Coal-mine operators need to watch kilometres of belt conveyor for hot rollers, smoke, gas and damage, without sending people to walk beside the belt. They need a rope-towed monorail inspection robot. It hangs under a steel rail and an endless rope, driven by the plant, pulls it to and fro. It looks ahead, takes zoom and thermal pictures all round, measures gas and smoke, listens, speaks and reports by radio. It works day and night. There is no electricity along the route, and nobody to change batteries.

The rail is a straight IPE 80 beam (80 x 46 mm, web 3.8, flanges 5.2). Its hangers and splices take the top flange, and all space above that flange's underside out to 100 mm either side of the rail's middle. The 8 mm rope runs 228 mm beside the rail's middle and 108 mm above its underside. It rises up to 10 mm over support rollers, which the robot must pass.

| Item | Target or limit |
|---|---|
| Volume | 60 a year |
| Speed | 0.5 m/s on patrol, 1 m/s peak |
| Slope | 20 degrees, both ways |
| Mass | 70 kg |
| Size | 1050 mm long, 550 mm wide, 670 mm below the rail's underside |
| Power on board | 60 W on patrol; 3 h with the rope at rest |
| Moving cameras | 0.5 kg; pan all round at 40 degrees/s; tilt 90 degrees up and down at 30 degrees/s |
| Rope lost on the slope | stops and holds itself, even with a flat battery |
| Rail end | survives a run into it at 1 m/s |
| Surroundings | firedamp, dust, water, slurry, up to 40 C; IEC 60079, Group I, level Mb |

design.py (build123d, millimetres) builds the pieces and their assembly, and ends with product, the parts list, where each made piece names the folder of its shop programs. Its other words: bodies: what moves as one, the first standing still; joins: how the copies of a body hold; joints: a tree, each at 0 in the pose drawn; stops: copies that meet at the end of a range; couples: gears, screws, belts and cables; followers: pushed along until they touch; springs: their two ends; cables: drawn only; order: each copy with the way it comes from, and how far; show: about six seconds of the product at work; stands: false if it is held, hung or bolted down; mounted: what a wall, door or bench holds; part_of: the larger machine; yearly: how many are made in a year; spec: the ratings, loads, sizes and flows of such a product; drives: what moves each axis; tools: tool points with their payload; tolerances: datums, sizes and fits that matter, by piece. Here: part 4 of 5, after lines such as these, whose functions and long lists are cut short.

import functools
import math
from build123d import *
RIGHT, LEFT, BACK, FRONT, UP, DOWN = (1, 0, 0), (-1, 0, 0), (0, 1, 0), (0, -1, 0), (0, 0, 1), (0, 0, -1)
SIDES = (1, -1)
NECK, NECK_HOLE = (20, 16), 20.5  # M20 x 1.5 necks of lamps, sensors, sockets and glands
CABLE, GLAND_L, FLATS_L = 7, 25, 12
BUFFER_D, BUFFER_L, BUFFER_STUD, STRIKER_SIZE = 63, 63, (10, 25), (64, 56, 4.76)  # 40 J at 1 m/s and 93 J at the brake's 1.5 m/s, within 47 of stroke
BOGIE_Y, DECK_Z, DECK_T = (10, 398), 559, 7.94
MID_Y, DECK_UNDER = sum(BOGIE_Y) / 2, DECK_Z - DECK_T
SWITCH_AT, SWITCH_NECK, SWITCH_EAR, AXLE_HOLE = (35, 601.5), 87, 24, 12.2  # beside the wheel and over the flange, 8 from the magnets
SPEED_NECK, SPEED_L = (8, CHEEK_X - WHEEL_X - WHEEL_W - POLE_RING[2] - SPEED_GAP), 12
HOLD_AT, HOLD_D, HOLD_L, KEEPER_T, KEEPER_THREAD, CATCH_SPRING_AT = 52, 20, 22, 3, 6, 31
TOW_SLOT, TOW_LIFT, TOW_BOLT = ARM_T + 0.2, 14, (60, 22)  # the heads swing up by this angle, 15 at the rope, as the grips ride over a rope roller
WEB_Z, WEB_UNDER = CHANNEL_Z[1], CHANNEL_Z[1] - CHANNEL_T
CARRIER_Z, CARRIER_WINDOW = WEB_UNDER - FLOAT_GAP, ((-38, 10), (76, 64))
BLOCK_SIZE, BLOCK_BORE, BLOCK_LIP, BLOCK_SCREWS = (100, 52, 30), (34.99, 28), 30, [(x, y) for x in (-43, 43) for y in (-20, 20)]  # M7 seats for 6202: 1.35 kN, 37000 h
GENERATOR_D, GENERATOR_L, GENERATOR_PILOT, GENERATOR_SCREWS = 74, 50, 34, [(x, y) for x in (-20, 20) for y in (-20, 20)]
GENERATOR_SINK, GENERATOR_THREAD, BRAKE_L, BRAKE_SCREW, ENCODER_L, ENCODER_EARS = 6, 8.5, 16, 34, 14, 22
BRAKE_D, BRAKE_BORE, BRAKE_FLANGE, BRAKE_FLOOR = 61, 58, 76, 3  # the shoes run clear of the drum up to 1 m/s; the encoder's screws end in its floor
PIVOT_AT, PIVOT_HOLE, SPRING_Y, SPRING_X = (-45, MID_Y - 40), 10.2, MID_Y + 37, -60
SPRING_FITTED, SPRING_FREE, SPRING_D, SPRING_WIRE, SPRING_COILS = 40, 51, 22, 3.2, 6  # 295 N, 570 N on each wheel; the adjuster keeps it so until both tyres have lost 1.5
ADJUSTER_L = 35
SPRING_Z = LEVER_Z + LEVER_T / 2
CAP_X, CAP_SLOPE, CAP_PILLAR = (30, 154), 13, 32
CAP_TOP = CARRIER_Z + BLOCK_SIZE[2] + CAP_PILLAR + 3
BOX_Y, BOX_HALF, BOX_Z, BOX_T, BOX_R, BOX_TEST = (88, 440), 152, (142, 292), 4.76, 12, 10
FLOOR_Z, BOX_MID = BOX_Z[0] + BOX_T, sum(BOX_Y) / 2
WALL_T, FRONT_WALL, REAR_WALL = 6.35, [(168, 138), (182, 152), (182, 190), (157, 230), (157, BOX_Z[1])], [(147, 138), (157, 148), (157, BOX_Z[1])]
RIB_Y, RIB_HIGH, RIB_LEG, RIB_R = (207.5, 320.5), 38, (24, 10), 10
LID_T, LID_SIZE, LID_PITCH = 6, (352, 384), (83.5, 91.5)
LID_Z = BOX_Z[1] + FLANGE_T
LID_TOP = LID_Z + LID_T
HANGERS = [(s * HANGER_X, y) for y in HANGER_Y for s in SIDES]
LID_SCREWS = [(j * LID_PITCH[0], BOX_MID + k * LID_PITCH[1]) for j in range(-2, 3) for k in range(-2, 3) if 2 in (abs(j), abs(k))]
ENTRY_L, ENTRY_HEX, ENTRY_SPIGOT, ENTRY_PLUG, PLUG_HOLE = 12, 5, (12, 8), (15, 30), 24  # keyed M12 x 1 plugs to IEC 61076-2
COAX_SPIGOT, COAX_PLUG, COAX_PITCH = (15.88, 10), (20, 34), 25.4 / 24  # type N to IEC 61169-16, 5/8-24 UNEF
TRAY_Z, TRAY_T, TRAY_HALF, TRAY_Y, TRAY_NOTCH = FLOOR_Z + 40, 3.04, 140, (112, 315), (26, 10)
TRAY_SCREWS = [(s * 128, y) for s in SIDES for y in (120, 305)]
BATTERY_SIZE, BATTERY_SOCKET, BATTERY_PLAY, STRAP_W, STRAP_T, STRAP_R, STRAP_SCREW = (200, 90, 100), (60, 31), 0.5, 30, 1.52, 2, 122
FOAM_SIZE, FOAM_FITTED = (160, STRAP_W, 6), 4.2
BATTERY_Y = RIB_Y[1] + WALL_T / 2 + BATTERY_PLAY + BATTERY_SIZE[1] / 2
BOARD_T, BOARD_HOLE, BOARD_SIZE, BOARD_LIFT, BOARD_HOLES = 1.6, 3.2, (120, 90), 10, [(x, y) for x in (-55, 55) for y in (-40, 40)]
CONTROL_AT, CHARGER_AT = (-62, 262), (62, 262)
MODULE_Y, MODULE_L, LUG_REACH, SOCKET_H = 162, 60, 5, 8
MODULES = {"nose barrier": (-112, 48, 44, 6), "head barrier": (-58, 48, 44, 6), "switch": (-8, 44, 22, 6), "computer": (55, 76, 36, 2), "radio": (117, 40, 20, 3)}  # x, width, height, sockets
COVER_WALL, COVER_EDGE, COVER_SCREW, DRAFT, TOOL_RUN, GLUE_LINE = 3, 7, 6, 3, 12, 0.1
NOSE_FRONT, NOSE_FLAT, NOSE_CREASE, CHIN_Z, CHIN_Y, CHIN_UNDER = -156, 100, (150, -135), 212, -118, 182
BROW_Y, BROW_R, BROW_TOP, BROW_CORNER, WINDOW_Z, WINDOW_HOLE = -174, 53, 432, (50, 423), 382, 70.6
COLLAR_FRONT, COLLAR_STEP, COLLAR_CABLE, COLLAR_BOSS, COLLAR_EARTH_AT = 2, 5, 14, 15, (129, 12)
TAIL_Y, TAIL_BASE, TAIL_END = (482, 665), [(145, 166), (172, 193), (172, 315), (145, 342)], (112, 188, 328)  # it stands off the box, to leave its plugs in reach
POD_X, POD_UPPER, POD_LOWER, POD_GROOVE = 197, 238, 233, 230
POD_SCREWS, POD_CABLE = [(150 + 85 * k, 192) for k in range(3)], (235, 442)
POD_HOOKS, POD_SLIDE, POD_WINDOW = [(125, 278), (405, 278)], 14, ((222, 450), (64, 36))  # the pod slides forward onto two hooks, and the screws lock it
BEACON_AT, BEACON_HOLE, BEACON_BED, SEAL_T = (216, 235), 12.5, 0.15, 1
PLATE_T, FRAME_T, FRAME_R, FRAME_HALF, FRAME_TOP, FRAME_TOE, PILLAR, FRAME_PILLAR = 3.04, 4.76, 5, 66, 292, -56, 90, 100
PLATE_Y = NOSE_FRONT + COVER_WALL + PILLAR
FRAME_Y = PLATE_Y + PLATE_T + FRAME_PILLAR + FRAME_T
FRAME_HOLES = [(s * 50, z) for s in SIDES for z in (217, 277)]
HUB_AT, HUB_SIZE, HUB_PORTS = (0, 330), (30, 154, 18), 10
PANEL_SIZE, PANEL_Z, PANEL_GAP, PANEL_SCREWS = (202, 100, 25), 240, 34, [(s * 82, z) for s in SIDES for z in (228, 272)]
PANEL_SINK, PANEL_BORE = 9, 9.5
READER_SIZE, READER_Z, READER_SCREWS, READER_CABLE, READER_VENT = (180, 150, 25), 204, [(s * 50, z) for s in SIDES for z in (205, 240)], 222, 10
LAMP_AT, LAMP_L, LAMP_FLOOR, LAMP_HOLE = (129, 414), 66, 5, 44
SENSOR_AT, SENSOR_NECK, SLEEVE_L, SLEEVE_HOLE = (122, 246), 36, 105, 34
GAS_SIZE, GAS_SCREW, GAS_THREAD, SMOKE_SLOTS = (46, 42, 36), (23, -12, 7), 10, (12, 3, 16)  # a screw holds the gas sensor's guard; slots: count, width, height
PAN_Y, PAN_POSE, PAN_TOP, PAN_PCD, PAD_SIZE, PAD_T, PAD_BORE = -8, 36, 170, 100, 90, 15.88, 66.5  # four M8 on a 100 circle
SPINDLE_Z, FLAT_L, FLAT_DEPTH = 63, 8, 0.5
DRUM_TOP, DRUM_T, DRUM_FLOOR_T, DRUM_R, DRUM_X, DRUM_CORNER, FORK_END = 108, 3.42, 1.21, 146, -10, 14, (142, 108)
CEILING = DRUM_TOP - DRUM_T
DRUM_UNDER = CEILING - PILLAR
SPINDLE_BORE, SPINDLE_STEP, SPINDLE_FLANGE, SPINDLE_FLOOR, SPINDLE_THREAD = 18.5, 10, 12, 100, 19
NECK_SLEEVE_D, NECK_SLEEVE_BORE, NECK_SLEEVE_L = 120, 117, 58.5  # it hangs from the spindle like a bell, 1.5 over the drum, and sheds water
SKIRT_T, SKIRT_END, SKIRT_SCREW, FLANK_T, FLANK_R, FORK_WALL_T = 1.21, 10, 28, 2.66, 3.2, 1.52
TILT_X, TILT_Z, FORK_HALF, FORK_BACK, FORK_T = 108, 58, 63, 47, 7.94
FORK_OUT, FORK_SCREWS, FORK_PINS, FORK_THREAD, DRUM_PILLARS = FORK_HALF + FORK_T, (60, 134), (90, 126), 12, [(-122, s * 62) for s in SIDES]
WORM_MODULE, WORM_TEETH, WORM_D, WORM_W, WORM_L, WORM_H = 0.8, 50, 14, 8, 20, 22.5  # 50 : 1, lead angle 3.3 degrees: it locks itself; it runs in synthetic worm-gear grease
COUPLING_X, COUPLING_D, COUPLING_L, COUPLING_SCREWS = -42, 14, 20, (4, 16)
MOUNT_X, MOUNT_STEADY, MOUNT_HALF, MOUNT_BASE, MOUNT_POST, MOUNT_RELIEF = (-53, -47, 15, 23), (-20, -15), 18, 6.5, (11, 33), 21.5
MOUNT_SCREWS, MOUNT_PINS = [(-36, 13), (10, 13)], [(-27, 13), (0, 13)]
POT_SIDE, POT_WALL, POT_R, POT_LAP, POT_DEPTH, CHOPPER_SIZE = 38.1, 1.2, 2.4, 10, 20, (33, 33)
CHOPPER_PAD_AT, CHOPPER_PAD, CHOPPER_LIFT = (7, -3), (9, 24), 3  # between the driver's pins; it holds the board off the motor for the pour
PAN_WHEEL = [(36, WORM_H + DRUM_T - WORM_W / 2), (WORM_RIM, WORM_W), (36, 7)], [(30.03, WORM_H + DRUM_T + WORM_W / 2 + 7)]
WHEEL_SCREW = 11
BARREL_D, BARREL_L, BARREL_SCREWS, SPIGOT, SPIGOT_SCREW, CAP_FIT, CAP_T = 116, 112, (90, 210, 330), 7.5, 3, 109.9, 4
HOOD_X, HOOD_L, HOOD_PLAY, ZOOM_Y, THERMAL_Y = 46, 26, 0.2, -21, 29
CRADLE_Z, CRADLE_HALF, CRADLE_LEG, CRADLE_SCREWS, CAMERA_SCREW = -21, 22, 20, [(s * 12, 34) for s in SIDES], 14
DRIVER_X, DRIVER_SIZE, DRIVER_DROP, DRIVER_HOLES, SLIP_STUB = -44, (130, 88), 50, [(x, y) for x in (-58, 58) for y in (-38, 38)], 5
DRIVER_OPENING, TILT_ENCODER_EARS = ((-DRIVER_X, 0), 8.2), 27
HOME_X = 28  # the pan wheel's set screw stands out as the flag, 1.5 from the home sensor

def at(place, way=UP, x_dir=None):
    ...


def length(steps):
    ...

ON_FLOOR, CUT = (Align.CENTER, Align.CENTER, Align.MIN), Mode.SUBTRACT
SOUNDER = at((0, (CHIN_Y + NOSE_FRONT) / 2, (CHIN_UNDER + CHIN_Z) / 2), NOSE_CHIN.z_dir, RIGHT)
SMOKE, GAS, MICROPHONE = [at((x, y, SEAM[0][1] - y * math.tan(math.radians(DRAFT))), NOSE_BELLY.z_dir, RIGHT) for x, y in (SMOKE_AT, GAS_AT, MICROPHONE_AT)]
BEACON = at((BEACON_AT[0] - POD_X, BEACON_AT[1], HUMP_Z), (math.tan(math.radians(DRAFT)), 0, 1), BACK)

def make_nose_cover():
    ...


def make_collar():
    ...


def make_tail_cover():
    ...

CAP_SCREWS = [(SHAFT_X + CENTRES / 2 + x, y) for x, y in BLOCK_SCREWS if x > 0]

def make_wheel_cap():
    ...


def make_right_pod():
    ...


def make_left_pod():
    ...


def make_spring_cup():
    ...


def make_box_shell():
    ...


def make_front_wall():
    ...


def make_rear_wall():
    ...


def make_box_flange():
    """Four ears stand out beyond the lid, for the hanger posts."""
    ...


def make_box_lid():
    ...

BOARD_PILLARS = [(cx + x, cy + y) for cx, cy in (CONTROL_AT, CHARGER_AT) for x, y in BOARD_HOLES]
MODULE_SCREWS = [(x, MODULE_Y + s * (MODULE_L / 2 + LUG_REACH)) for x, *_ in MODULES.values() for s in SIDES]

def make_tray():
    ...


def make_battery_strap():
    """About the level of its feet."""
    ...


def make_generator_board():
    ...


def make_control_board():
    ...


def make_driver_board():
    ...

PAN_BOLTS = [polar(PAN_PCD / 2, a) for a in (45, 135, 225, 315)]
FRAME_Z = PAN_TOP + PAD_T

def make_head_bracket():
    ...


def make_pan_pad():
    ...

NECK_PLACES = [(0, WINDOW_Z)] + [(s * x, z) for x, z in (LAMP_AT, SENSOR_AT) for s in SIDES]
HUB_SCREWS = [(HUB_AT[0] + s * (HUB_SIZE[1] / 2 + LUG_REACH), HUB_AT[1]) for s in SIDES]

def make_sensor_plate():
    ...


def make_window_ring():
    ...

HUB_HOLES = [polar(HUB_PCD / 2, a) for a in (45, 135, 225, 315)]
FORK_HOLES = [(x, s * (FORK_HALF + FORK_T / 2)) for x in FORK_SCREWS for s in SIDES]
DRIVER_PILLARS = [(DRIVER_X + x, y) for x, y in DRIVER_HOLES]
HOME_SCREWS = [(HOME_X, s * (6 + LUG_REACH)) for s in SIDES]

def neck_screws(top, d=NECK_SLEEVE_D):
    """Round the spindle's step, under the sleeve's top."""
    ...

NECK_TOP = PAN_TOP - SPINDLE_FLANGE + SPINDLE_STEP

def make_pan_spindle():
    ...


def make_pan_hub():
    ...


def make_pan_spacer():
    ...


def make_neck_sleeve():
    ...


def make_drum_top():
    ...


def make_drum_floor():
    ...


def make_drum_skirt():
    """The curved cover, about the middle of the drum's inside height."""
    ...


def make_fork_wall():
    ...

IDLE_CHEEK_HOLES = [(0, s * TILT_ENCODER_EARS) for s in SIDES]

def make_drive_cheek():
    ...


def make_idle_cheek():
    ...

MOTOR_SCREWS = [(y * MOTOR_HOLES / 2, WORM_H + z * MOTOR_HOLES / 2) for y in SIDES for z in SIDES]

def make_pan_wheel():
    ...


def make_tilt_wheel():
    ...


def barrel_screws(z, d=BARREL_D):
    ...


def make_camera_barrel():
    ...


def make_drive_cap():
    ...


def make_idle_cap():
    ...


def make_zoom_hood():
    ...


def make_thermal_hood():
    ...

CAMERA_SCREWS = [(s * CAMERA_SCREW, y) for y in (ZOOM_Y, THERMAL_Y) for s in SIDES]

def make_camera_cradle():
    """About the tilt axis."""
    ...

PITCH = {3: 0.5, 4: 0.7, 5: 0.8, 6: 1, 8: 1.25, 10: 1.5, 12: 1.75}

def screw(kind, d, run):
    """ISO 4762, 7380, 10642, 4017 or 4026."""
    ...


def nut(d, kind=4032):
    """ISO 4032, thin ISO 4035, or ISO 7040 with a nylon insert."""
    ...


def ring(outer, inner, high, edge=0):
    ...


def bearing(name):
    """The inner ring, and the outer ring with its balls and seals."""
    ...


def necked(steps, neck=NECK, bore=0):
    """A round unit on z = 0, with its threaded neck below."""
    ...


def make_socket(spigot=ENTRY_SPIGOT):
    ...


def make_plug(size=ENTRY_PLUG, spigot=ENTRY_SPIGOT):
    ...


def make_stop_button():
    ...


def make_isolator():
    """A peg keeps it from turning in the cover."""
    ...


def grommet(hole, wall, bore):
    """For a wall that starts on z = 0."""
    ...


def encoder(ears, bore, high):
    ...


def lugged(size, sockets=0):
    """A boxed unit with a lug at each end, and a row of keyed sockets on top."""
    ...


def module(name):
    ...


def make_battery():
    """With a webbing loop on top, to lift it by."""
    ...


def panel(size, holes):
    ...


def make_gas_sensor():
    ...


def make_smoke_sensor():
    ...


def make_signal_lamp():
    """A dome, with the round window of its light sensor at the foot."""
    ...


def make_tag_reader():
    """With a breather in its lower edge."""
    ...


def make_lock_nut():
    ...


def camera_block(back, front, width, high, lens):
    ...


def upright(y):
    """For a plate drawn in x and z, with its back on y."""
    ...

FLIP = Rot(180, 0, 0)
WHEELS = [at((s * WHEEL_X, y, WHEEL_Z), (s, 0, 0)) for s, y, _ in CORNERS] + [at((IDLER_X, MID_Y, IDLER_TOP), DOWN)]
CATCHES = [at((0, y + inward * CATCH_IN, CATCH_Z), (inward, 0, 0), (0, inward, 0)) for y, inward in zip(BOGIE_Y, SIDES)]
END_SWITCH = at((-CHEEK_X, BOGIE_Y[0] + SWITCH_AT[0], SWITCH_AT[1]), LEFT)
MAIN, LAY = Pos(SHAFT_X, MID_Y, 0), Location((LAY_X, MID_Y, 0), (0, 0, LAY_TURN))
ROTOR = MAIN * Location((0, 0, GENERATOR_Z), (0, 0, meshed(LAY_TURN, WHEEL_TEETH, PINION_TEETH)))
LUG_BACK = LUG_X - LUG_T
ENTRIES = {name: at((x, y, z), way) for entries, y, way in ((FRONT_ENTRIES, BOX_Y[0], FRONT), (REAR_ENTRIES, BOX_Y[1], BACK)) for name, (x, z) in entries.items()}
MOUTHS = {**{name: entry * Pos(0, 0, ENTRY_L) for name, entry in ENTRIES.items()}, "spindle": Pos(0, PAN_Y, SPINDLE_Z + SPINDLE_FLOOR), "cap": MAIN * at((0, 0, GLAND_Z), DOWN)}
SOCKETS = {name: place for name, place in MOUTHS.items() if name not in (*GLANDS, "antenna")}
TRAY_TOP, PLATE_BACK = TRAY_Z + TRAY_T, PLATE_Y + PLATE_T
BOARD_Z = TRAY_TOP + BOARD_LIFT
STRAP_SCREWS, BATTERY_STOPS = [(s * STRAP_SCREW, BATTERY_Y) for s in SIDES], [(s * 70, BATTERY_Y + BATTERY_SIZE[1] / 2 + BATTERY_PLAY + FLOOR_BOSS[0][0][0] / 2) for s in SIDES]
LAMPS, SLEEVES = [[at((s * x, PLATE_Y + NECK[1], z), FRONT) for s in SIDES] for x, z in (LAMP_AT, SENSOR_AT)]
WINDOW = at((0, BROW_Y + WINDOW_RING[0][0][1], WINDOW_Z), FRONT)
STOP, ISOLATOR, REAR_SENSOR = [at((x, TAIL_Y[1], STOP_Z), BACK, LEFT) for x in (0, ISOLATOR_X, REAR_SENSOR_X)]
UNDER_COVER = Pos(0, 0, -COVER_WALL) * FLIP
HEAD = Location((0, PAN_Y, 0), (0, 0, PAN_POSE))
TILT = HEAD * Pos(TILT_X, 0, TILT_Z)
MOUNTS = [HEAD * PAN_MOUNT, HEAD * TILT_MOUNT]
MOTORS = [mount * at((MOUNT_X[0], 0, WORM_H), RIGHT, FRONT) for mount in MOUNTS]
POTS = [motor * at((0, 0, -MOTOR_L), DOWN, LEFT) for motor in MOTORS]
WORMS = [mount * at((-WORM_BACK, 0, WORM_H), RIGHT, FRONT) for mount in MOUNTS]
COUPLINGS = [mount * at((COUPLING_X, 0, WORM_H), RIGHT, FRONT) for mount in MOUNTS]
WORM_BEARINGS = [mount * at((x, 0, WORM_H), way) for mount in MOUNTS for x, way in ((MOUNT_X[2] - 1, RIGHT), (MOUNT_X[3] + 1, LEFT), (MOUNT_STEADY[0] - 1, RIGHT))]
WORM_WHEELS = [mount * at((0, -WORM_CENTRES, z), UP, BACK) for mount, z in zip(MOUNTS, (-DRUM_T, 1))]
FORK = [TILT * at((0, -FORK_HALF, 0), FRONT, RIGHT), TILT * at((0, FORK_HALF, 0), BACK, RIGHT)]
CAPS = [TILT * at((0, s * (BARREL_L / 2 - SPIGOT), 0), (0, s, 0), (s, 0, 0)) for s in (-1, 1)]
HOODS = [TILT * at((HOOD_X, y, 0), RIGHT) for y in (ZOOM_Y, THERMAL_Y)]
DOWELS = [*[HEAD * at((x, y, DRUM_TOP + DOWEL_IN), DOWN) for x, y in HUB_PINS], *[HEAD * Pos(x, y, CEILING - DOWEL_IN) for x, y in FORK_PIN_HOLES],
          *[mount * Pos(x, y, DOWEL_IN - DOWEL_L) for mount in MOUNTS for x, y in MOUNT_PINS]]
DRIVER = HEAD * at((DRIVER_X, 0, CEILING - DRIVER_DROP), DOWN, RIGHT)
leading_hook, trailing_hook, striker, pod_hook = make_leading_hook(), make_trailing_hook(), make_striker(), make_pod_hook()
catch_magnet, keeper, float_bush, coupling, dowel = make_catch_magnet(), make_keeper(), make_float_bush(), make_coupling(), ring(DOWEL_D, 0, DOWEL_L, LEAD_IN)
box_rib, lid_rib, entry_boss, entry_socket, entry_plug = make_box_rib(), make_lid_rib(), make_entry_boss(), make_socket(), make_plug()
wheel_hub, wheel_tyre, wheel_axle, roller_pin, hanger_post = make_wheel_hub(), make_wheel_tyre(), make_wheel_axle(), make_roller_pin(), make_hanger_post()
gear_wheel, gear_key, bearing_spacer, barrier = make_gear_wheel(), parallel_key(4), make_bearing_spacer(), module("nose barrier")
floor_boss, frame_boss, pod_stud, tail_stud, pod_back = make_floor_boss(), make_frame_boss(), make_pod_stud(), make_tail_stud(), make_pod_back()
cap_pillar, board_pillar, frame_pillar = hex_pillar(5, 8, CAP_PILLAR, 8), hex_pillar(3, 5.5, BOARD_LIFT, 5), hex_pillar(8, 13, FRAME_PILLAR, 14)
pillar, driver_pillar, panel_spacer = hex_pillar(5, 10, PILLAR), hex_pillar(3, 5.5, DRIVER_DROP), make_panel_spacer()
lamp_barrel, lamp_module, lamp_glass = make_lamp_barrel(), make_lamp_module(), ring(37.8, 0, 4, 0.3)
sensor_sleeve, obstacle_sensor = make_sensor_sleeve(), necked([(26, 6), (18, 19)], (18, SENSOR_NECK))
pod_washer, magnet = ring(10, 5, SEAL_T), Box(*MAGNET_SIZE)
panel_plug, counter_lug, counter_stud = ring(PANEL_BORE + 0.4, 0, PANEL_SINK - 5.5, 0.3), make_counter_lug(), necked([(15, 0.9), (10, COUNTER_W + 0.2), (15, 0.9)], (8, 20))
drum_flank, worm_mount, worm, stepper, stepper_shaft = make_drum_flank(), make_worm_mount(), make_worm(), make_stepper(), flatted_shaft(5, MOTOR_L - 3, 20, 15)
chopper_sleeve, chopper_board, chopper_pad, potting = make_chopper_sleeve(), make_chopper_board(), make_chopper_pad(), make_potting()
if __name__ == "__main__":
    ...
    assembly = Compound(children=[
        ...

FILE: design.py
        at((SPRING_X - SPRING_FITTED - 6, SPRING_Y, SPRING_Z), RIGHT) * make_spring_cup(),  # Spring cup-1
        at((SPRING_X - SPRING_FITTED - 3 - ADJUSTER_L, SPRING_Y, SPRING_Z), LEFT) * screw(4017, 8, ADJUSTER_L),  # Adjuster-1
        at((LUG_BACK, SPRING_Y, SPRING_Z), LEFT) * nut(8),  # Adjuster nut-1
        *[Pos(x, MID_Y + y, CARRIER_Z + BLOCK_SIZE[2]) * cap_pillar for x, y in CAP_SCREWS],  # Cap pillar
        Pos(0, MID_Y, WEB_Z) * make_wheel_cap(),  # Wheel cap-1
        *[Pos(x, MID_Y + y, CAP_TOP) * screw(7380, 5, 12) for x, y in CAP_SCREWS],  # Cap screw

        Pos(0, BOX_Y[0] + WALL_T, BOX_Z[0]) * make_box_shell(),  # Box shell-1
        upright(BOX_Y[0] + WALL_T) * make_front_wall(),  # Front wall-1
        upright(BOX_Y[1]) * make_rear_wall(),  # Rear wall-1
        *[upright(y) * box_rib for y in RIB_Y],  # Box rib
        Pos(0, 0, BOX_Z[1]) * make_box_flange(),  # Box flange-1
        *[Pos(x, y, FLOOR_Z) * floor_boss for x, y in TRAY_SCREWS + STRAP_SCREWS + BATTERY_STOPS],  # Floor boss
        *[at((x, BOX_Y[0], z), FRONT) * frame_boss for x, z in FRAME_HOLES],  # Frame boss
        *[at((s * BOX_HALF, y, z), (s, 0, 0)) * pod_stud for s in SIDES for y, z in POD_SCREWS],  # Pod stud
        *[at((s * BOX_HALF, y, z), (s, 0, 0)) * pod_hook for s in SIDES for y, z in POD_HOOKS],  # Pod hook
        *[at((x, BOX_Y[1], z), BACK) * tail_stud for x, z in READER_SCREWS],  # Tail stud
        *[place * entry_boss for place in ENTRIES.values()],  # Entry boss
        *[place * entry_socket for place in SOCKETS.values()],  # Socket
        *[place * Pos(0, 0, ENTRY_HEX) * entry_plug for place in SOCKETS.values()],  # Plug
        MOUTHS["antenna"] * make_socket(COAX_SPIGOT),  # Coaxial socket-1
        MOUTHS["antenna"] * Pos(0, 0, ENTRY_HEX) * make_plug(COAX_PLUG, COAX_SPIGOT),  # Coaxial plug-1
        Pos(0, 0, TRAY_Z) * make_tray(),  # Tray-1
        *[Pos(x, y, TRAY_TOP) * screw(4762, 5, 12) for x, y in TRAY_SCREWS],  # Tray screw
        *[Pos(x, y, TRAY_TOP) * board_pillar for x, y in BOARD_PILLARS],  # Board pillar
        Pos(*CONTROL_AT, BOARD_Z) * make_control_board(),  # Control board-1
        Pos(*CHARGER_AT, BOARD_Z) * make_generator_board(),  # Generator board-1
        *[Pos(x, y, BOARD_Z + BOARD_T) * screw(7380, 3, 8) for x, y in BOARD_PILLARS],  # Board screw
        *[Pos(MODULES[name][0], MODULE_Y, TRAY_TOP) * barrier for name in ("nose barrier", "head barrier")],  # Barrier
        Pos(MODULES["computer"][0], MODULE_Y, TRAY_TOP) * module("computer"),  # Computer-1
        Pos(MODULES["switch"][0], MODULE_Y, TRAY_TOP) * module("switch"),  # Ethernet switch-1
        Pos(MODULES["radio"][0], MODULE_Y, TRAY_TOP) * module("radio"),  # Radio-1
        *[Pos(x, y, TRAY_TOP + 2) * screw(4762, 3, 6) for x, y in MODULE_SCREWS],  # Module screw
        Pos(0, BATTERY_Y, FLOOR_Z) * make_battery(),  # Battery-1
        Pos(0, BATTERY_Y, FLOOR_Z + BATTERY_SIZE[2] + FOAM_FITTED - FOAM_SIZE[2]) * Box(*FOAM_SIZE, align=ON_FLOOR),  # Foam pad-1
        Pos(0, BATTERY_Y, TRAY_Z) * make_battery_strap(),  # Battery strap-1
        *[Pos(x, y, TRAY_Z + STRAP_T) * screw(4762, 5, 10) for x, y in STRAP_SCREWS],  # Strap screw
        Pos(0, 0, LID_Z) * make_box_lid(),  # Box lid-1
        *[at((0, BOX_MID + k * LID_PITCH[1], LID_TOP), FRONT, RIGHT) * lid_rib for k in (-1, 0, 1)],  # Lid rib
        *[Pos(x, y, LID_TOP) * screw(4762, 8, 14) for x, y in LID_SCREWS],  # Lid screw
        *[Pos(x, y, LID_Z) * hanger_post for x, y in HANGERS],  # Hanger post
        *[at((x, y, BOX_Z[1]), DOWN) * screw(4762, 12, 25) for x, y in HANGERS],  # Hanger foot screw
        *[Pos(x, y, DECK_Z) * screw(4762, 12, 25) for x, y in HANGERS],  # Hanger top screw

        make_collar(),  # Collar-1
        make_head_bracket(),  # Head bracket-1
        *[at((x, FRAME_Y - FRAME_T, z), FRONT) * frame_pillar for x, z in FRAME_HOLES],  # Frame pillar
        upright(PLATE_BACK) * make_sensor_plate(),  # Sensor plate-1
        *[at((x, PLATE_Y, z), FRONT) * screw(4762, 8, 16) for x, z in FRAME_HOLES],  # Plate screw
        *[at((x, PLATE_Y, z), FRONT) * pillar for x, z in PANEL_SCREWS],  # Nose pillar
        *[at((x, PLATE_BACK, z), BACK) * screw(4762, 5, 12) for x, z in PANEL_SCREWS],  # Nose pillar screw
        at((0, PLATE_Y, WINDOW_Z), FRONT) * necked([(50, 92), (44, 8)]),  # Front camera-1
        *[lamp * lamp_barrel for lamp in LAMPS],  # Lamp barrel
        *[lamp * Pos(0, 0, NECK[1] + LAMP_FLOOR) * lamp_module for lamp in LAMPS],  # Lamp module
        *[lamp * Pos(0, 0, NECK[1] + LAMP_L - 5) * lamp_glass for lamp in LAMPS],  # Lamp glass
        *[sleeve * sensor_sleeve for sleeve in SLEEVES],  # Sensor sleeve
        *[sleeve * Pos(0, 0, NECK[1] + SLEEVE_L) * obstacle_sensor for sleeve in SLEEVES],  # Obstacle sensor
        *[at((x, PLATE_BACK, z), BACK) * nut(20, 4035) for x, z in NECK_PLACES],  # Plate nut
        at((HUB_AT[0], PLATE_BACK, HUB_AT[1]), BACK, UP) * lugged(HUB_SIZE, HUB_PORTS),  # Distributor-1
        *[at((x, PLATE_BACK + 2, z), BACK) * screw(4762, 3, 5) for x, z in HUB_SCREWS],  # Distributor screw
        make_nose_cover(),  # Nose cover-1
        WINDOW * make_window_ring(),  # Window ring-1
        WINDOW * Pos(0, 0, 1) * ring(64, 0, 5, 0.3),  # Front window-1
        SOUNDER * necked([(40, 8), (34, 4)]),  # Sounder-1
        SMOKE * make_smoke_sensor(),  # Smoke sensor-1
        GAS * make_gas_sensor(),  # Gas sensor-1
        GAS * at(GAS_SCREW, RIGHT) * screw(7380, 4, 8),  # Gas sensor screw-1
        MICROPHONE * necked([(26, 4)]),  # Microphone-1
        *[place * UNDER_COVER * nut(20, 4035) for place in (SOUNDER, SMOKE, GAS, MICROPHONE)],  # Cover nut
        *[at((x, NOSE_FRONT, z), FRONT) * panel_spacer for x, z in PANEL_SCREWS],  # Panel spacer
        at((0, NOSE_FRONT - PANEL_GAP, PANEL_Z), FRONT, RIGHT) * panel(PANEL_SIZE, [(x, z - PANEL_Z) for x, z in PANEL_SCREWS]),  # Antenna panel-1
        *[at((x, NOSE_FRONT - PANEL_GAP - PANEL_SIZE[2] + PANEL_SINK, z), FRONT) * screw(4762, 5, 65) for x, z in PANEL_SCREWS],  # Panel screw
        *[at((x, NOSE_FRONT - PANEL_GAP - PANEL_SIZE[2], z), BACK) * panel_plug for x, z in PANEL_SCREWS],  # Panel plug
        at((0, NOSE_FRONT, PANEL_Z), BACK) * grommet(COLLAR_CABLE, COVER_WALL, CABLE + 0.2),  # Cover grommet-1
        make_tail_cover(),  # Tail cover-1
        STOP * make_stop_button(),  # Stop button-1
        STOP * UNDER_COVER * nut(20, 4035),  # Stop button nut-1
        ISOLATOR * make_isolator(),  # Isolator-1
        ISOLATOR * UNDER_COVER * nut(20, 4035),  # Isolator nut-1
        REAR_SENSOR * obstacle_sensor,  # Obstacle sensor-3
        REAR_SENSOR * UNDER_COVER * nut(18, 4035),  # Sensor nut-1
        at((0, TAIL_Y[1], READER_Z), BACK, LEFT) * make_tag_reader(),  # Tag reader-1
        *[at((x, TAIL_Y[1] + READER_SIZE[2] - PANEL_SINK, z), BACK) * screw(4762, 5, 30) for x, z in READER_SCREWS],  # Reader screw
        Pos(POD_X, 0, 0) * make_right_pod(),  # Right pod-1
        Pos(-POD_X, 0, 0) * make_left_pod(),  # Left pod-1
        *[at((x, 0, 0), RIGHT, BACK) * pod_back for x in (POD_X - GLUE_LINE - COVER_WALL, GLUE_LINE - POD_X)],  # Pod back
        *[at((s * POD_LOWER, y, z), (s, 0, 0)) * pod_washer for s in SIDES for y, z in POD_SCREWS],  # Pod washer
        *[at((s * (POD_LOWER + 0.85 * SEAL_T), y, z), (s, 0, 0)) * screw(7380, 5, 12) for s in SIDES for y, z in POD_SCREWS],  # Pod screw
        Pos(POD_X, 0, 0) * BEACON * Pos(0, 0, BEACON_BED) * make_signal_lamp(),  # Signal lamp-1
        Pos(POD_X, 0, 0) * BEACON * UNDER_COVER * nut(12, 4035),  # Signal lamp nut-1

        Pos(0, PAN_Y, PAN_TOP) * make_pan_pad(),  # Pan pad-1
        Pos(0, PAN_Y, SPINDLE_Z) * make_pan_spindle(),  # Pan spindle-1
        *[Pos(x, PAN_Y + y, FRAME_Z + FRAME_T) * screw(4762, 8, 30) for x, y in PAN_BOLTS],  # Pan screw
        HEAD * Pos(0, 0, DRUM_TOP) * make_pan_hub(),  # Pan hub-1
        *[HEAD * Pos(0, 0, DRUM_TOP + z) * bearing("6906")[0] for z in (0, 27)],  # Pan inner ring
        *[HEAD * Pos(0, 0, DRUM_TOP + z) * bearing("6906")[1] for z in (0, 27)],  # Pan outer ring
        HEAD * Pos(0, 0, DRUM_TOP + 9) * make_pan_spacer(),  # Pan spacer-1
        HEAD * Pos(0, 0, DRUM_TOP + 41) * ring(47.2, 35, 7, 0.5),  # Pan seal-1
        WORM_WHEELS[0] * make_pan_wheel(),  # Pan wheel-1
        WORM_WHEELS[0] * at((FLAT_DEPTH - 15 - 6, 0, WHEEL_SCREW), LEFT) * screw(4026, 4, 6),  # Pan set screw-1
        WORM_WHEELS[0] * Pos(0, 0, length(PAN_WHEEL[0])) * make_lock_nut(),  # Pan lock nut-1
        HEAD * Pos(0, 0, SPINDLE_Z) * ring(SPINDLE_BORE - GLUE_LINE, SLIP_STUB + 0.4, 28, 0.5),  # Slip ring stator-1
        HEAD * Pos(0, 0, CEILING - DRIVER_DROP - 4) * ring(SLIP_STUB, 0, 40),  # Slip ring rotor-1
        HEAD * Pos(0, 0, CEILING) * make_drum_top(),  # Drum top-1
        Pos(0, PAN_Y, NECK_TOP - NECK_SLEEVE_L) * make_neck_sleeve(),  # Neck sleeve-1
        *[Pos(0, PAN_Y, 0) * place * screw(7380, 4, 8) for place in neck_screws(NECK_TOP)],  # Neck screw
        *[HEAD * Location((0, 0, CEILING - PILLAR / 2), (turn, 0, 0)) * drum_flank for turn in (0, 180)],  # Drum flank
        HEAD * at((FORK_BACK - FORK_WALL_T, 0, CEILING - PILLAR / 2), RIGHT, BACK) * make_fork_wall(),  # Fork wall-1
        *[HEAD * at((x, y, CEILING), DOWN) * screw(10642, 4, 12) for x, y in HUB_HOLES],  # Hub screw
        *[mount * worm_mount for mount in MOUNTS],  # Worm mount
        *[MOUNTS[0] * Pos(x, y, MOUNT_BASE) * screw(4762, 4, 10) for x, y in MOUNT_SCREWS],  # Pan mount screw
        *[MOUNTS[1] * Pos(x, y, MOUNT_BASE) * screw(4762, 4, 14) for x, y in MOUNT_SCREWS],  # Tilt mount screw
        *[motor * stepper for motor in MOTORS],  # Stepper
        *[motor * stepper_shaft for motor in MOTORS],  # Stepper shaft
        *[pot * Pos(0, 0, -POT_LAP) * chopper_sleeve for pot in POTS],  # Chopper sleeve
        *[pot * chopper_pad for pot in POTS],  # Chopper pad
        *[pot * Pos(0, 0, CHOPPER_LIFT) * chopper_board for pot in POTS],  # Chopper board
        *[pot * potting for pot in POTS],  # Potting
        *[mount * at((MOUNT_X[1], y, z), RIGHT) * screw(4762, 3, 10) for mount in MOUNTS for y, z in MOTOR_SCREWS],  # Stepper screw
        *[place * worm for place in WORMS],  # Worm
        *[place * coupling for place in COUPLINGS],  # Coupling

        *[place * at((2.5 - FLAT_DEPTH + 4, 0, z), RIGHT) * screw(4026, 3, 4) for place in COUPLINGS for z in COUPLING_SCREWS],  # Worm set screw
        *[seat * bearing("F625")[0] for seat in WORM_BEARINGS],  # Worm inner ring
        *[seat * bearing("F625")[1] for seat in WORM_BEARINGS],  # Worm outer ring
        *[seat * FLIP * nut(5) for seat in WORM_BEARINGS[1::3]],  # Worm nut
        *[place * dowel for place in DOWELS],  # Dowel
        HEAD * at((HOME_X, 0, CEILING), DOWN, RIGHT) * lugged((12, 12, 12)),  # Home sensor-1
        *[HEAD * at((x, y, CEILING - 2), DOWN) * screw(4762, 3, 5) for x, y in HOME_SCREWS],  # Home sensor screw
        *[HEAD * at((x, y, CEILING), DOWN) * driver_pillar for x, y in DRIVER_PILLARS],  # Driver pillar
        *[HEAD * Pos(x, y, DRUM_TOP) * screw(7380, 3, 8) for x, y in DRIVER_PILLARS],  # Driver pillar screw
        DRIVER * make_driver_board(),  # Driver board-1
        DRIVER * Pos(*DRIVER_OPENING[0]) * grommet(DRIVER_OPENING[1], BOARD_T, SLIP_STUB - 0.3),  # Slip ring grommet-1
        *[DRIVER * Pos(x, y, BOARD_T) * screw(7380, 3, 8) for x, y in DRIVER_HOLES],  # Driver screw
        *[HEAD * Pos(x, y, DRUM_UNDER) * pillar for x, y in DRUM_PILLARS],  # Drum pillar
        *[HEAD * at((x, y, z), way) * screw(7380, 5, 12) for z, way in ((DRUM_TOP, UP), (DRUM_UNDER - DRUM_FLOOR_T, DOWN)) for x, y in DRUM_PILLARS],  # Drum screw
        FORK[0] * make_drive_cheek(),  # Drive cheek-1
        FORK[1] * make_idle_cheek(),  # Idle cheek-1
        *[HEAD * at((x, y, z), way) * screw(7380, 4, 10) for z, way in ((DRUM_TOP, UP), (DRUM_UNDER - DRUM_FLOOR_T, DOWN)) for x, y in FORK_HOLES],  # Fork screw
        *[cheek * bearing("6903")[0] for cheek in FORK],  # Tilt inner ring
        *[cheek * bearing("6903")[1] for cheek in FORK],  # Tilt outer ring
        WORM_WHEELS[1] * make_tilt_wheel(),  # Tilt wheel-1
        WORM_WHEELS[1] * at((FLAT_DEPTH - 8.5 - 6, 0, WHEEL_SCREW), LEFT) * screw(4026, 4, 6),  # Tilt set screw-1
        FORK[1] * Pos(0, 0, FORK_T) * encoder(TILT_ENCODER_EARS, 17, 12),  # Tilt encoder-1
        FORK[1] * Pos(0, 0, FORK_T + 1) * ring(23, 17.05, 11),  # Tilt encoder hub-1
        *[FORK[1] * Pos(x, y, FORK_T + 2) * screw(4762, 3, 8) for x, y in IDLE_CHEEK_HOLES],  # Tilt encoder screw
        HEAD * Pos(0, 0, DRUM_UNDER - DRUM_FLOOR_T) * make_drum_floor(),  # Drum floor-1
        HEAD * Pos(0, 0, CEILING - PILLAR / 2) * make_drum_skirt(),  # Drum skirt-1
        *[HEAD * at((0, s * (DRUM_R + SKIRT_T), CEILING - PILLAR / 2 + k * SKIRT_SCREW), (0, s, 0)) * screw(7380, 3, 5) for s in SIDES for k in SIDES],  # Skirt screw
        TILT * at((0, -BARREL_L / 2, 0), BACK, RIGHT) * make_camera_barrel(),  # Camera barrel-1
        CAPS[0] * make_drive_cap(),  # Drive cap-1
        CAPS[1] * make_idle_cap(),  # Idle cap-1
        *[cap * place * screw(10642, 3, 8) for cap in CAPS for place in barrel_screws(SPIGOT_SCREW)],  # Barrel screw
        HOODS[0] * make_zoom_hood(),  # Zoom hood-1
        HOODS[1] * make_thermal_hood(),  # Thermal hood-1
        HOODS[0] * Pos(0, 0, HOOD_L - 6) * ring(50, 0, 4, 0.3),  # Zoom window-1
        HOODS[1] * Pos(0, 0, HOOD_L - 6) * ring(34, 0, 3, 0.3),  # Thermal window-1
        TILT * make_camera_cradle(),  # Camera cradle-1
        *[cap * Pos(x, y, SPIGOT + CAP_T) * screw(10642, 3, 8) for cap in CAPS for x, y in CRADLE_SCREWS],  # Cradle screw
        TILT * Pos(0, ZOOM_Y, 0) * camera_block(-34, 34, 45, 42, 36),  # Zoom camera-1
        TILT * Pos(0, THERMAL_Y, 0) * camera_block(-20, 22, 30, 36, 26),  # Thermal camera-1
        *[TILT * at((x, y, CRADLE_Z - FLANK_T), DOWN) * screw(4762, 3, 8) for x, y in CAMERA_SCREWS],  # Camera screw
    ])


# The product

YELLOW, YELLOW_PAINT, DARK, GREY, BLACK, ZINC = "#e8d90e plastic", "#e8d90e paint", "#2a2b26 paint", "#85878b paint", "#141816 paint", "zinc steel"
S235, C45, FREE, CRMO, SHEET, STAINLESS = "mild steel S235", "steel C45", "free-cutting steel 11SMnPb30", "alloy steel 42CrMo4", "steel DC01", "stainless steel 304"
ALUMINIUM, S355 = "aluminium 5052-H32", "structural steel S355"
MADE = {
    (S235, DARK): ["Buffer bracket", "Generator channel", "Channel end", "Roller arm", "Striker", "Counter lug", "Catch lug", "Leading hook", "Trailing hook", "Hanger post",
                   "Gear case", "Generator shield", "Generator tube", "Generator cap"],
    (S235, ZINC): ["Carrier", "Spring lug", "Tow foot", "Tow arm", "Tow head", "Bearing block", "Preload lever", "Head bracket", "Sensor plate", "Worm mount", "Wheel hub", "Friction hub", "Chopper sleeve"],
    (S235, GREY): ["Entry boss", "Floor boss", "Frame boss", "Pod stud", "Pod hook", "Tail stud"],
    (S355, GREY): ["Box shell", "Front wall", "Rear wall", "Box rib", "Box flange"], (S355, YELLOW_PAINT): ["Box lid", "Lid rib"],
    (S355, DARK): ["Front bogie plate", "Rear bogie plate"], (S355, ZINC): ["Leading cheek", "Trailing cheek", "Switch cheek"], ("wear steel 450 HB", DARK): ["Catch pawl"],
    (S235, BLACK): ["Pan pad", "Pan spindle", "Pan hub", "Drum top", "Neck sleeve", "Drum flank", "Fork wall", "Drive cheek", "Idle cheek", "Camera barrel", "Drive cap", "Idle cap", "Zoom hood", "Thermal hood", "Lamp barrel"],
    (SHEET, BLACK): ["Drum floor", "Drum skirt"],
    (SHEET, ZINC): ["Battery strap", "Camera cradle"],
    (ALUMINIUM, ALUMINIUM): ["Tray"],  # the only light alloy, and shut in the box
    (FREE, ZINC): ["Grip sleeve", "Spring cup", "Bearing spacer", "Pan spacer"],
    (C45, ZINC): ["Wheel axle", "Roller pin", "Idler axle", "Lever pivot", "Catch pin"],
    (CRMO, ZINC): ["Grip jaw", "Grip cap"],
    (CRMO, "blackened steel"): ["Wheel shaft", "Layshaft", "Gear wheel", "Generator pinion", "Worm"],
    ("phosphor bronze", "phosphor bronze"): ["Pan wheel", "Tilt wheel", "Float bush"],
    ("spring steel", "blackened steel"): ["Preload spring", "Catch spring"],
    ("TPU", "#2b2b2b plastic"): ["Wheel tyre", "Friction tyre"],  # antistatic cast polyurethane
    ("PC-ABS V0", YELLOW_PAINT): ["Nose cover", "Collar", "Tail cover", "Right pod", "Left pod", "Pod back", "Wheel cap"],  # static-dissipative paint
    ("PC-ABS V0", YELLOW): ["Window ring", "Sensor sleeve", "Panel spacer"],  # each shows less than the 100 cm2 that may stay bare
    ("FR4", "green plastic"): ["Generator board", "Control board", "Driver board", "Chopper board"]}
STANDARD = {  # screws in tapped holes, set screws and plain nuts are set with a medium threadlocker
    "ISO4762 M3x5": ["Home sensor screw", "Distributor screw", "Travel encoder screw"], "ISO4762 M3x6": ["Module screw"],
    "ISO4762 M3x8": ["Brake screw", "Tilt encoder screw", "Camera screw"], "ISO4762 M3x10": ["Stepper screw"],
    "ISO4762 M4x10": ["Pan mount screw"], "ISO4762 M4x14": ["Tilt mount screw", "Magnet screw"], "ISO4762 M4x50": ["Generator screw"], "ISO4762 M5x10": ["Strap screw"],
    "ISO4762 M5x12": ["Nose pillar screw", "Tray screw", "Float screw"], "ISO4762 M5x30": ["Reader screw"], "ISO4762 M5x65": ["Panel screw"], "ISO4762 M5x120": ["Tie screw"],
    "ISO4762 M6x8": ["Spring peg"], "ISO4762 M6x20": ["Roller arm screw"], "ISO4762 M6x30": ["Roller screw"], "ISO4762 M8x14": ["Cheek screw", "Lid screw"], "ISO4762 M8x16": ["Plate screw"],
    "ISO4762 M8x30": ["Pan screw"], "ISO4762 M8x70": ["Catch bolt"], "ISO4762 M12x25": ["Hanger top screw", "Hanger foot screw"],
    "ISO7380 M3x8": ["Board screw", "Driver screw", "Driver pillar screw"], "ISO7380 M3x5": ["Skirt screw"], "ISO7380 M4x8": ["Neck screw", "Gas sensor screw"],
    "ISO7380 M4x10": ["Fork screw"], "ISO7380 M5x12": ["Cap screw", "Pod screw", "Drum screw", "Earth screw"], "ISO7380 M6x10": ["Stop screw"],
    "ISO10642 M3x8": ["Barrel screw", "Cradle screw", "Keeper screw"], "ISO10642 M4x12": ["Hub screw"], "ISO10642 M5x16": ["Block screw", "Case screw"], "ISO10642 M6x14": ["Grip screw"],
    "ISO4017 M6x20": ["Hook bolt"], "ISO4017 M6x25": ["Rail bolt"], "ISO4017 M8x35": ["Adjuster"], "ISO4017 M10x30": ["Foot bolt"], "ISO4017 M10x70": ["Grip bolt"],
    "ISO4026 M3x4": ["Worm set screw"], "ISO4026 M4x6": ["Pinion set screw", "Pan set screw", "Tilt set screw"], "ISO2338 3x10": ["Dowel"],
    "ISO4032 M5": ["Worm nut"], "ISO4032 M8": ["Adjuster nut", "Counter nut"], "ISO7089 M6": ["Roller arm washer"], "ISO7089 M8": ["Counter washer", "Tow washer"], "ISO7089 M10": ["Grip washer"],
    "ISO7040 M5": ["Earth nut"], "ISO7040 M6": ["Rail nut", "Hook nut"], "ISO7040 M8": ["Tow nut", "Catch nut"], "ORING 85x2": ["Generator O-ring"],
    "ISO7040 M10": ["Foot nut", "Pivot nut", "Buffer nut"], "ISO7040 M12": ["Axle nut"], "ISO4035 M12x1": ["End switch nut", "Signal lamp nut"],
    "ISO4035 M20x1.5": ["Plate nut", "Cover nut", "Stop button nut", "Isolator nut"]}


def thread(d, start, end, male=False, pitch=None):
    return {"male": male, "d": d, "pitch": pitch or PITCH[d], "from": list(start), "to": list(end)}


def neck_thread(d=NECK[0], run=NECK[1], pitch=1.5):
    return [thread(d, (0, 0, 0), (0, 0, -run), True, pitch)]


def pillar_threads(d, run, stud=0):
    return [thread(d, (0, 0, run), (0, 0, run - min(3 * d, run - 2))), thread(d, (0, 0, 0), (0, 0, -stud if stud else 3 * d), bool(stud))]


def unit(name, finish, grams=None, material=None, threads=None, **more):
    given = {"bought": name, "finish": finish, "grams": grams, "material": material, "threads": threads, **more}
    return {word: value for word, value in given.items() if value}


GENERATOR = "three-phase permanent-magnet generator 24 V 100 W at 950 rpm, 5 A short-circuit, with through holes"
BRAKE, TRAVEL_ENCODER, TILT_ENCODER = "centrifugal overspeed brake 2 N m at 2900 rpm, free below 2000", "hollow-shaft encoder 100 lines 5 V", "intrinsically safe hollow-shaft absolute encoder 14 bit 5 V"
STEPPER, SLIP_RING = "encapsulated stepper motor Ex mb I, NEMA 14, 2 A, 0.4 N m, leads at the back", "intrinsically safe capsule slip ring 18 ways 2 A, two 100 Mbit Ethernet links"
CAMERA_THREADS = [thread(3, (s * CAMERA_SCREW, 0, CRADLE_Z), (s * CAMERA_SCREW, 0, CRADLE_Z + 6)) for s in SIDES]
UNITS = {
    "Rail": unit("rolled beam IPE 80 S235, 2000 long, drilled", "#3a3b36 paint", material=S235),
    "Rope": unit("wire rope 8 mm 6x19 fibre core", "#4a4a44 paint", 465, "steel"),
    "Buffer": unit("cellular polyurethane crane buffer 63 x 63 with M10 stud, 300 J", "black rubber", 150, "foam", [thread(10, (0, 0, 0), (0, 0, -BUFFER_STUD[1]), True)]),
    "Tow bolt": unit("hexagon bolt ISO 4014 M8 x 60, with a plain shank", ZINC, material="steel", threads=[thread(8, (0, 0, TOW_BOLT[1] - TOW_BOLT[0]), (0, 0, -TOW_BOLT[0]), True)]),
    "Catch magnet": unit("permanent holding magnet 20 x 22, 45 N, with release coil 12 V 3.6 W, encapsulated with its suppressor diodes", "nickel", 40, threads=[thread(4, (0, 0, HOLD_L), (0, 0, HOLD_L - 8))]),
    "Keeper": unit("armature plate 20 x 3 for a holding magnet", "nickel", material="steel"),
    "Keeper washer": unit("rubber washer EPDM 3.2 x 9 x 1", "black rubber", material="rubber EPDM"),
    "Disc stack": unit("stack of 18 disc springs DIN 2093 20 x 8.2 x 1 in series, between two shims, 30 free", "blackened steel", 41, "spring steel"),
    "Pole ring": unit("magnetic pole ring 50 x 38 x 2, axial, 32 pole pairs", "black plastic", 7),
    "Speed sensor": unit("intrinsically safe two-channel Hall speed sensor M8 x 75, 12 V", "chrome", 25, threads=neck_thread(*SPEED_NECK, 1)),
    **{name: unit("track roller ball bearing LR202-2RSR", "steel", material="steel") for name in ("Roller inner ring", "Guide roller")},
    # Sealed against dust and slurry; the C3 clearance leaves play where both rings are pressed
    **{name: unit("ball bearing 6202-2RS C3", "steel", material="steel") for name in ("Wheel inner ring", "Wheel outer ring", "Shaft inner ring", "Shaft outer ring")},
    **{name: unit("ball bearing 6903-2RS C3", "steel", material="steel") for name in ("Tilt inner ring", "Tilt outer ring")},
    **{name: unit("ball bearing 6906-2RS", "steel", material="steel") for name in ("Pan inner ring", "Pan outer ring")},
    **{name: unit("flanged ball bearing F625-2Z", "steel", material="steel") for name in ("Worm inner ring", "Worm outer ring")},
    "Counter stud": unit("cam follower KR19-PP", "steel", material="steel", threads=[thread(8, (0, 0, -10), (0, 0, -20), True)]),
    "Counter roller": unit("cam follower KR19-PP", "steel", material="steel"),
    "End magnet": unit("neodymium bar magnet 40 x 10 x 3, epoxy-coated", BLACK, 9),
    "Foam pad": unit("self-adhesive EPDM foam pad 160 x 30 x 6", "black rubber", material="foam"),
    "Hub clip": unit("circlip DIN 472 35 x 1.5", "blackened steel", material="spring steel", flexible=True),
    **{name: unit(f"circlip DIN 471 {d} x 1", "blackened steel", material="spring steel", flexible=True)
       for name, d in (("Axle clip", 15), ("Roller clip", 15), ("Shaft clip", 15), ("Gear clip", 12), ("Pivot clip", 12))},
    "Gear key": unit("parallel key DIN 6885 A 4 x 4 x 10", "steel", material=C45), "Friction key": unit("parallel key DIN 6885 A 5 x 5 x 16", "steel", material=C45),
    "Lever bush": unit("bronze bush 12 x 14 x 12", "phosphor bronze", material="phosphor bronze"),
    "Generator stator": unit(GENERATOR, "#30343a paint", 1240, threads=[thread(3, (0, s * BRAKE_SCREW, -GENERATOR_L), (0, s * BRAKE_SCREW, 8 - GENERATOR_L)) for s in SIDES]),
    "Generator seal": unit("shaft lip seal 10 x 14 x 3", "black rubber", 1, "rubber NBR"),
    "Generator rotor": unit(GENERATOR, "steel", 65),
    "Brake drum": unit(BRAKE, "steel", 130, threads=[thread(3, (0, s * ENCODER_EARS, -BRAKE_L), (0, s * ENCODER_EARS, BRAKE_FLOOR - BRAKE_L)) for s in SIDES]),
    "Brake shoes": unit(BRAKE, "blackened steel", 210), "Travel encoder": unit(TRAVEL_ENCODER, "black plastic", 25), "Travel encoder hub": unit(TRAVEL_ENCODER, "steel", 8),
    "End switch": unit("magnetic proximity switch M12 x 100, 12 V, 1 mT, normally closed", "chrome", 50, threads=neck_thread(12, SWITCH_NECK, 1)),
    "Gland": unit("flameproof cable gland Ex db I Mb, M20 x 1.5, with O-ring and cable clamp", "nickel", 75, "brass", neck_thread()),
    "Socket": unit("potted flameproof bulkhead socket M20 x 1.5 with O-ring, M12 face", "nickel", 45, "brass",
                   neck_thread() + [thread(12, (0, 0, ENTRY_HEX), (0, 0, ENTRY_HEX + ENTRY_SPIGOT[1]), True, 1)]),
    "Plug": unit("keyed cable plug M12 x 1, IP67, for intrinsically safe circuits", "nickel", 15, "brass", [thread(12, (0, 0, 0), (0, 0, ENTRY_SPIGOT[1] + 1), pitch=1)]),
    "Coaxial socket": unit("flameproof coaxial feed-through Ex db I Mb, M20 x 1.5 with O-ring, 50 ohm, N jack outside and SMA inside", "nickel", 60, "brass",
                           neck_thread() + [thread(COAX_SPIGOT[0], (0, 0, ENTRY_HEX), (0, 0, ENTRY_HEX + COAX_SPIGOT[1]), True, COAX_PITCH)]),
    "Coaxial plug": unit("N plug 50 ohm, IP67, for 7 mm coaxial cable", "nickel", 35, "brass", [thread(COAX_SPIGOT[0], (0, 0, 0), (0, 0, COAX_SPIGOT[1] + 1), pitch=COAX_PITCH)]),
    **{f"{name} grommet": unit(f"rubber grommet {size}", "black rubber", material="rubber EPDM") for name, size in (("Cover", "14 x 7 x 3"), ("Slip ring", "8 x 5 x 1.6"))},
    "Cap pillar": unit("hex pillar M5 x 32 male-female", ZINC, material="steel", threads=pillar_threads(5, CAP_PILLAR, 8)),
    "Board pillar": unit("hex pillar M3 x 10 male-female", "brass", material="brass", threads=pillar_threads(3, BOARD_LIFT, 5)),
    "Frame pillar": unit("hex pillar M8 x 100 male-female", ZINC, material="steel", threads=pillar_threads(8, FRAME_PILLAR, 14)),
    "Driver pillar": unit("hex pillar M3 x 50", "brass", material="brass", threads=pillar_threads(3, DRIVER_DROP)),
    **{name: unit("hex pillar M5 x 90", ZINC, material="steel", threads=pillar_threads(5, PILLAR)) for name in ("Nose pillar", "Drum pillar")},
    "Battery": unit("potted LiFePO4 battery pack 25.6 V 8 Ah with management board, protection, 10 A fuse and thermistor", "#27528f plastic", 2200),
    "Computer": unit("fanless embedded computer with storage 12 V 8 W", "#4b5058 paint", 300), "Ethernet switch": unit("Ethernet switch 5 ports 12 V 2 W", "#4b5058 paint", 90),
    "Radio": unit("Wi-Fi radio module 12 V 4 W with isolated antenna port", "#9a9da2 paint", 80),
    "Barrier": unit("Ex ib supply module, three channels 12 V 1.5 A from 10 to 30 V, with isolators for two Ethernet links, RS-485 and switch lines", "#2f62b5 plastic", 200),
    "Isolator": unit("flameproof battery isolator, 2 poles 32 V 10 A, lockable, with potted lead", "black plastic", 110, threads=neck_thread()),
    "Distributor": unit("intrinsically safe M8 I/O box 12 V, 10 ports, RS-485, with switched outputs and sensor inputs", "black plastic", 120),
    "Front camera": unit("intrinsically safe network camera 12 V 2 W with audio in and out", "black plastic", 260, threads=neck_thread()),
    "Front window": unit("toughened glass disc 64 x 5", "clear", material="glass"), "Lamp glass": unit("toughened glass disc 38 x 4", "clear", material="glass"),
    "Lamp module": unit("LED spot module with reflector 12 V 3 W", "chrome", 45),
    "Obstacle sensor": unit("ultrasonic obstacle sensor M18 12 V", "#2b2622 plastic", 40, threads=neck_thread(18, SENSOR_NECK, 1)),
    "Sensor nut": unit("thin nut M18 x 1", "nickel", material="brass", threads=[thread(18, (0, 0, 0), (0, 0, 9), pitch=1)]),
    "Sounder": unit("intrinsically safe loudspeaker with amplifier 12 V 2 W", "#2c3320 plastic", 70, threads=neck_thread()),
    "Smoke sensor": unit("mine smoke sensor 12 V", STAINLESS, 160, threads=neck_thread()),
    "Gas sensor": unit("gas sensor head CH4, CO, O2, H2S with temperature and humidity 12 V", "#22241f plastic", 180,
                       threads=neck_thread() + [thread(4, GAS_SCREW, (GAS_SCREW[0] - GAS_THREAD, *GAS_SCREW[1:]))]),
    "Microphone": unit("intrinsically safe microphone with preamplifier 12 V", "black plastic", 25, threads=neck_thread()),
    "Antenna panel": unit("antistatic panel antenna 2.4 GHz 12 dBi", "white plastic", 320), "Tag reader": unit("UHF RFID reader with antistatic panel antenna 12 V 3 W", "#d9dbe8 plastic", 480),
    "Panel plug": unit("rubber blanking plug for a 9.5 hole", "white plastic", material="rubber EPDM"),
    "Stop button": unit("emergency stop button, mushroom 40, latching, 2 NC contacts", "#c0281e plastic", 60, threads=neck_thread()),
    "Signal lamp": unit("LED signal lamp 12 V 1 W", "white plastic", 30, threads=neck_thread(12, 12, 1)),
    "Pod washer": unit("sealing washer EPDM 5 x 10 x 1", "black rubber", material="rubber EPDM"),
    "Pan seal": unit("shaft lip seal 35 x 47 x 7", "black rubber", 10, "rubber NBR"),
    "Pan lock nut": unit("bearing lock nut KM6 M30 x 1.5", "steel", material="steel", threads=[thread(30, (0, 0, 0), (0, 0, 7), pitch=1.5)]),
    "Slip ring stator": unit(SLIP_RING, "black plastic", 20), "Slip ring rotor": unit(SLIP_RING, "brass", 6),
    "Stepper": unit(STEPPER, "#30343a paint", 330, threads=[thread(3, (x, z - WORM_H, 0), (x, z - WORM_H, -6)) for x, z in MOTOR_SCREWS]),
    "Stepper shaft": unit(STEPPER, "steel", 8), "Home sensor": unit("intrinsically safe inductive home sensor 5 V, 4 mm", "#d07a1c plastic", 8),
    "Chopper pad": unit("double-sided adhesive silicone pad 9 x 24 x 3", "black rubber", 1),
    "Potting": unit("heat-conducting epoxy potting resin, 21 ml", "black plastic", 32),
    "Coupling": unit("flexible beam coupling 14 x 20, bores 5, stainless, 1 N m", STAINLESS, 18, threads=[thread(3, (COUPLING_D / 2, 0, z), (2.5, 0, z)) for z in COUPLING_SCREWS]),
    "Tilt encoder": unit(TILT_ENCODER, "black plastic", 30), "Tilt encoder hub": unit(TILT_ENCODER, "steel", 12),
    "Zoom camera": unit("intrinsically safe 10x zoom network block camera 12 V 4 W", "#30343a paint", 210, threads=CAMERA_THREADS),
    "Thermal camera": unit("intrinsically safe thermal network camera core 384 x 288, H.264 over Ethernet, 12 V 2 W", "black plastic", 90, threads=CAMERA_THREADS),
    "Zoom window": unit("toughened glass disc 50 x 4", "clear", material="glass"), "Thermal window": unit("germanium window 34 x 3", "#3b3440 paint", 15)}
PIECES = {**{name: {"folder": name.lower().replace(" ", "_"), "material": material, "finish": finish} for (material, finish), names in MADE.items() for name in names},
          **{name: {"bought": standard} for standard, names in STANDARD.items() for name in names}, **UNITS}
for bright in ("Pod screw", "Cap screw", "Skirt screw", "Panel screw", "Stop screw", "Earth screw", "Neck screw", "Gas sensor screw"):
    PIECES[bright]["finish"] = ZINC


def copies(name, *numbers):
    return [f"{name}-{k}" for k in numbers or (1,)]


def every(name, count):
    return copies(name, *range(1, count + 1))


def ones(*names, k=1):
    return [f"{name}-{k}" for name in names]


def rings(name, k):
    return ones(f"{name} inner ring", f"{name} outer ring", k=k)


def axis(place, way=UP):
    """A direction of a place, in the product."""
    return tuple(round(v, 6) for v in (place * Pos(way)).position - place.position)


def spot(place, *point):
    return tuple((place * Pos(*point)).position)


def put(names, way=UP, travel=400):
    return {"put": [names] if isinstance(names, str) else names, "from": list(way), "travel": travel}


def put_along(names, *path):
    return {"put": [names] if isinstance(names, str) else names, "path": [list(move) for move in path]}


def pour(name):
    return {"put": [name], "in_place": "poured"}


def group(name, *steps):
    return {"group": name, "steps": list(steps)}


def wheel_steps(k):
    out, inward = axis(WHEELS[k - 1]), axis(WHEELS[k - 1], DOWN)
    return group(f"wheel {k}", put(f"Wheel hub-{k}"), put(f"Wheel tyre-{k}", out), put(rings("Wheel", 2 * k - 1), out), put(rings("Wheel", 2 * k), out),
                 put(f"Hub clip-{k}", out), put(f"Wheel axle-{k}" if k < 5 else "Idler axle-1", out), put(f"Axle clip-{k}", inward), *[put("Pole ring-1", out)] * (k == 3))


def cheek_steps(k, cheek, hook):
    out, inward = axis(WHEELS[k - 1]), axis(WHEELS[k - 1], DOWN)
    switch = fitted("End switch-1", END_SWITCH, "End switch nut-1") if cheek == "Switch cheek-1" else []
    return group(f"cheek {k}", put(cheek), *switch, put(hook, inward), put(copies("Hook bolt", 2 * k - 1, 2 * k), inward), put(copies("Hook nut", 2 * k - 1, 2 * k), out),
                 wheel_steps(k), put(f"@wheel {k}", inward), put(f"Axle nut-{k}", out))


def catch_steps(k):
    side = axis(CATCHES[k - 1])
    return [put(copies("Catch lug", 2 * k - 1, 2 * k), DOWN), put(ones("Spring peg", "Catch magnet", k=k), DOWN), put(f"Magnet screw-{k}"), put(f"Catch spring-{k}", DOWN),
            group(f"pawl {k}", put(f"Catch pawl-{k}"), put(f"Keeper washer-{k}"), put(f"Keeper-{k}"), put(f"Keeper screw-{k}"), put(f"Catch pin-{k}", side)), put(f"@pawl {k}", DOWN),
            put(copies("Catch bolt", 2 * k - 1, 2 * k)), *[put(copies(name, 2 * k - 1, 2 * k), DOWN) for name in ("Disc stack", "Catch nut")]]


def worm_steps(k):
    back, on, side, off = [axis(MOUNTS[k - 1], way) for way in (LEFT, RIGHT, FRONT, UP)]
    inner_bearing = {"put": rings("Worm", 3 * k - 2), "path": [[10 * v for v in back], [60 * v for v in off]]}
    return group(f"worm drive {k}", put(f"Worm mount-{k}"), inner_bearing, put(rings("Worm", 3 * k - 1), on), put(f"Worm-{k}", back), put(f"Worm nut-{k}", on), put(rings("Worm", 3 * k), back),
                 group(f"motor {k}", put(ones("Stepper", "Stepper shaft", k=k)), put(f"Chopper sleeve-{k}", back), put(f"Chopper pad-{k}", back), put(f"Chopper board-{k}", back), pour(f"Potting-{k}"),
                       put(f"Coupling-{k}", on), put(f"Worm set screw-{2 * k - 1}", side)),
                 put(f"@motor {k}", back), put(copies("Stepper screw", *range(4 * k - 3, 4 * k + 1)), on, 20), put(f"Worm set screw-{2 * k}", side))


def fitted(name, place, nut_name):
    return [put(name, axis(place)), put(nut_name, axis(place, DOWN), 45)]


LOOK, BEHIND, IDLE_SIDE, DRIVE_SIDE = [axis(HEAD, way) for way in (RIGHT, LEFT, BACK, FRONT)]
GENERATOR_STEPS = group(
    "generator module", put("Carrier-1"), put("Spring lug-1"), put("Lever pivot-1"), put("Pivot nut-1", DOWN),
    # Each shaft stands on the anvil while its bearings are pressed on. A sleeve then presses the set into the block by the outer rings and their spacer, so no force passes the balls
    group("bearing unit", put("Bearing block-1"),
          group("wheel shaft", put("Wheel shaft-1"), put(rings("Shaft", 2), DOWN), put("Bearing spacer-1", DOWN), put(rings("Shaft", 1), DOWN), put("Shaft clip-1", DOWN)), put("@wheel shaft", DOWN),
          group("layshaft", put("Layshaft-1"), put(rings("Shaft", 3)), put("Bearing spacer-2"), put(rings("Shaft", 4)), put("Shaft clip-3")), put("@layshaft", DOWN)),
    put("@bearing unit"), put(every("Block screw", 4), DOWN),
    put("Gear key-1", RIGHT, 8), put("Gear wheel-1", DOWN), put("Gear clip-1", DOWN), put("Gear key-2", axis(LAY, RIGHT)), put("Gear wheel-2", DOWN), put("Gear clip-2", DOWN),
    group("generator", put("Generator shield-1"), put("Generator seal-1"), put("Generator O-ring-1", DOWN), put(ones("Generator stator", "Generator rotor"), DOWN), put(every("Generator screw", 4), DOWN),
          put("Generator pinion-1"), put("Pinion set screw-1", axis(ROTOR, RIGHT), 12), put(ones("Brake drum", "Brake shoes"), DOWN), put(every("Brake screw", 2), DOWN),
          put(ones("Travel encoder", "Travel encoder hub"), DOWN), put(every("Travel encoder screw", 2), DOWN), put("Generator tube-1", DOWN), put("Gear case-1"),
          group("generator cap", put("Generator cap-1"), put("Generator O-ring-2"), put("Gland-1", DOWN)), put("@generator cap", DOWN), put(every("Tie screw", 4), DOWN)),
    put("@generator", DOWN), put(every("Case screw", 4)))
FLOAT_STEPS = [
    put(every("Float bush", 3)), put(every("Float screw", 3)), put("Friction key-1", RIGHT),
    group("friction wheel", put("Friction hub-1"), put("Friction tyre-1")), put("@friction wheel"), put("Shaft clip-2"), put(every("Cap pillar", 2)), put("Wheel cap-1"), put(every("Cap screw", 2)),
    group("lever", put("Preload lever-1"), put("Lever bush-1", DOWN), wheel_steps(5), put("@wheel 5")), put("@lever"), put("Pivot clip-1"),
    put("Preload spring-1"), put("Spring cup-1", LEFT, 7), group("adjuster", put("Adjuster-1"), put("Adjuster nut-1", RIGHT)), put("@adjuster", LEFT)]
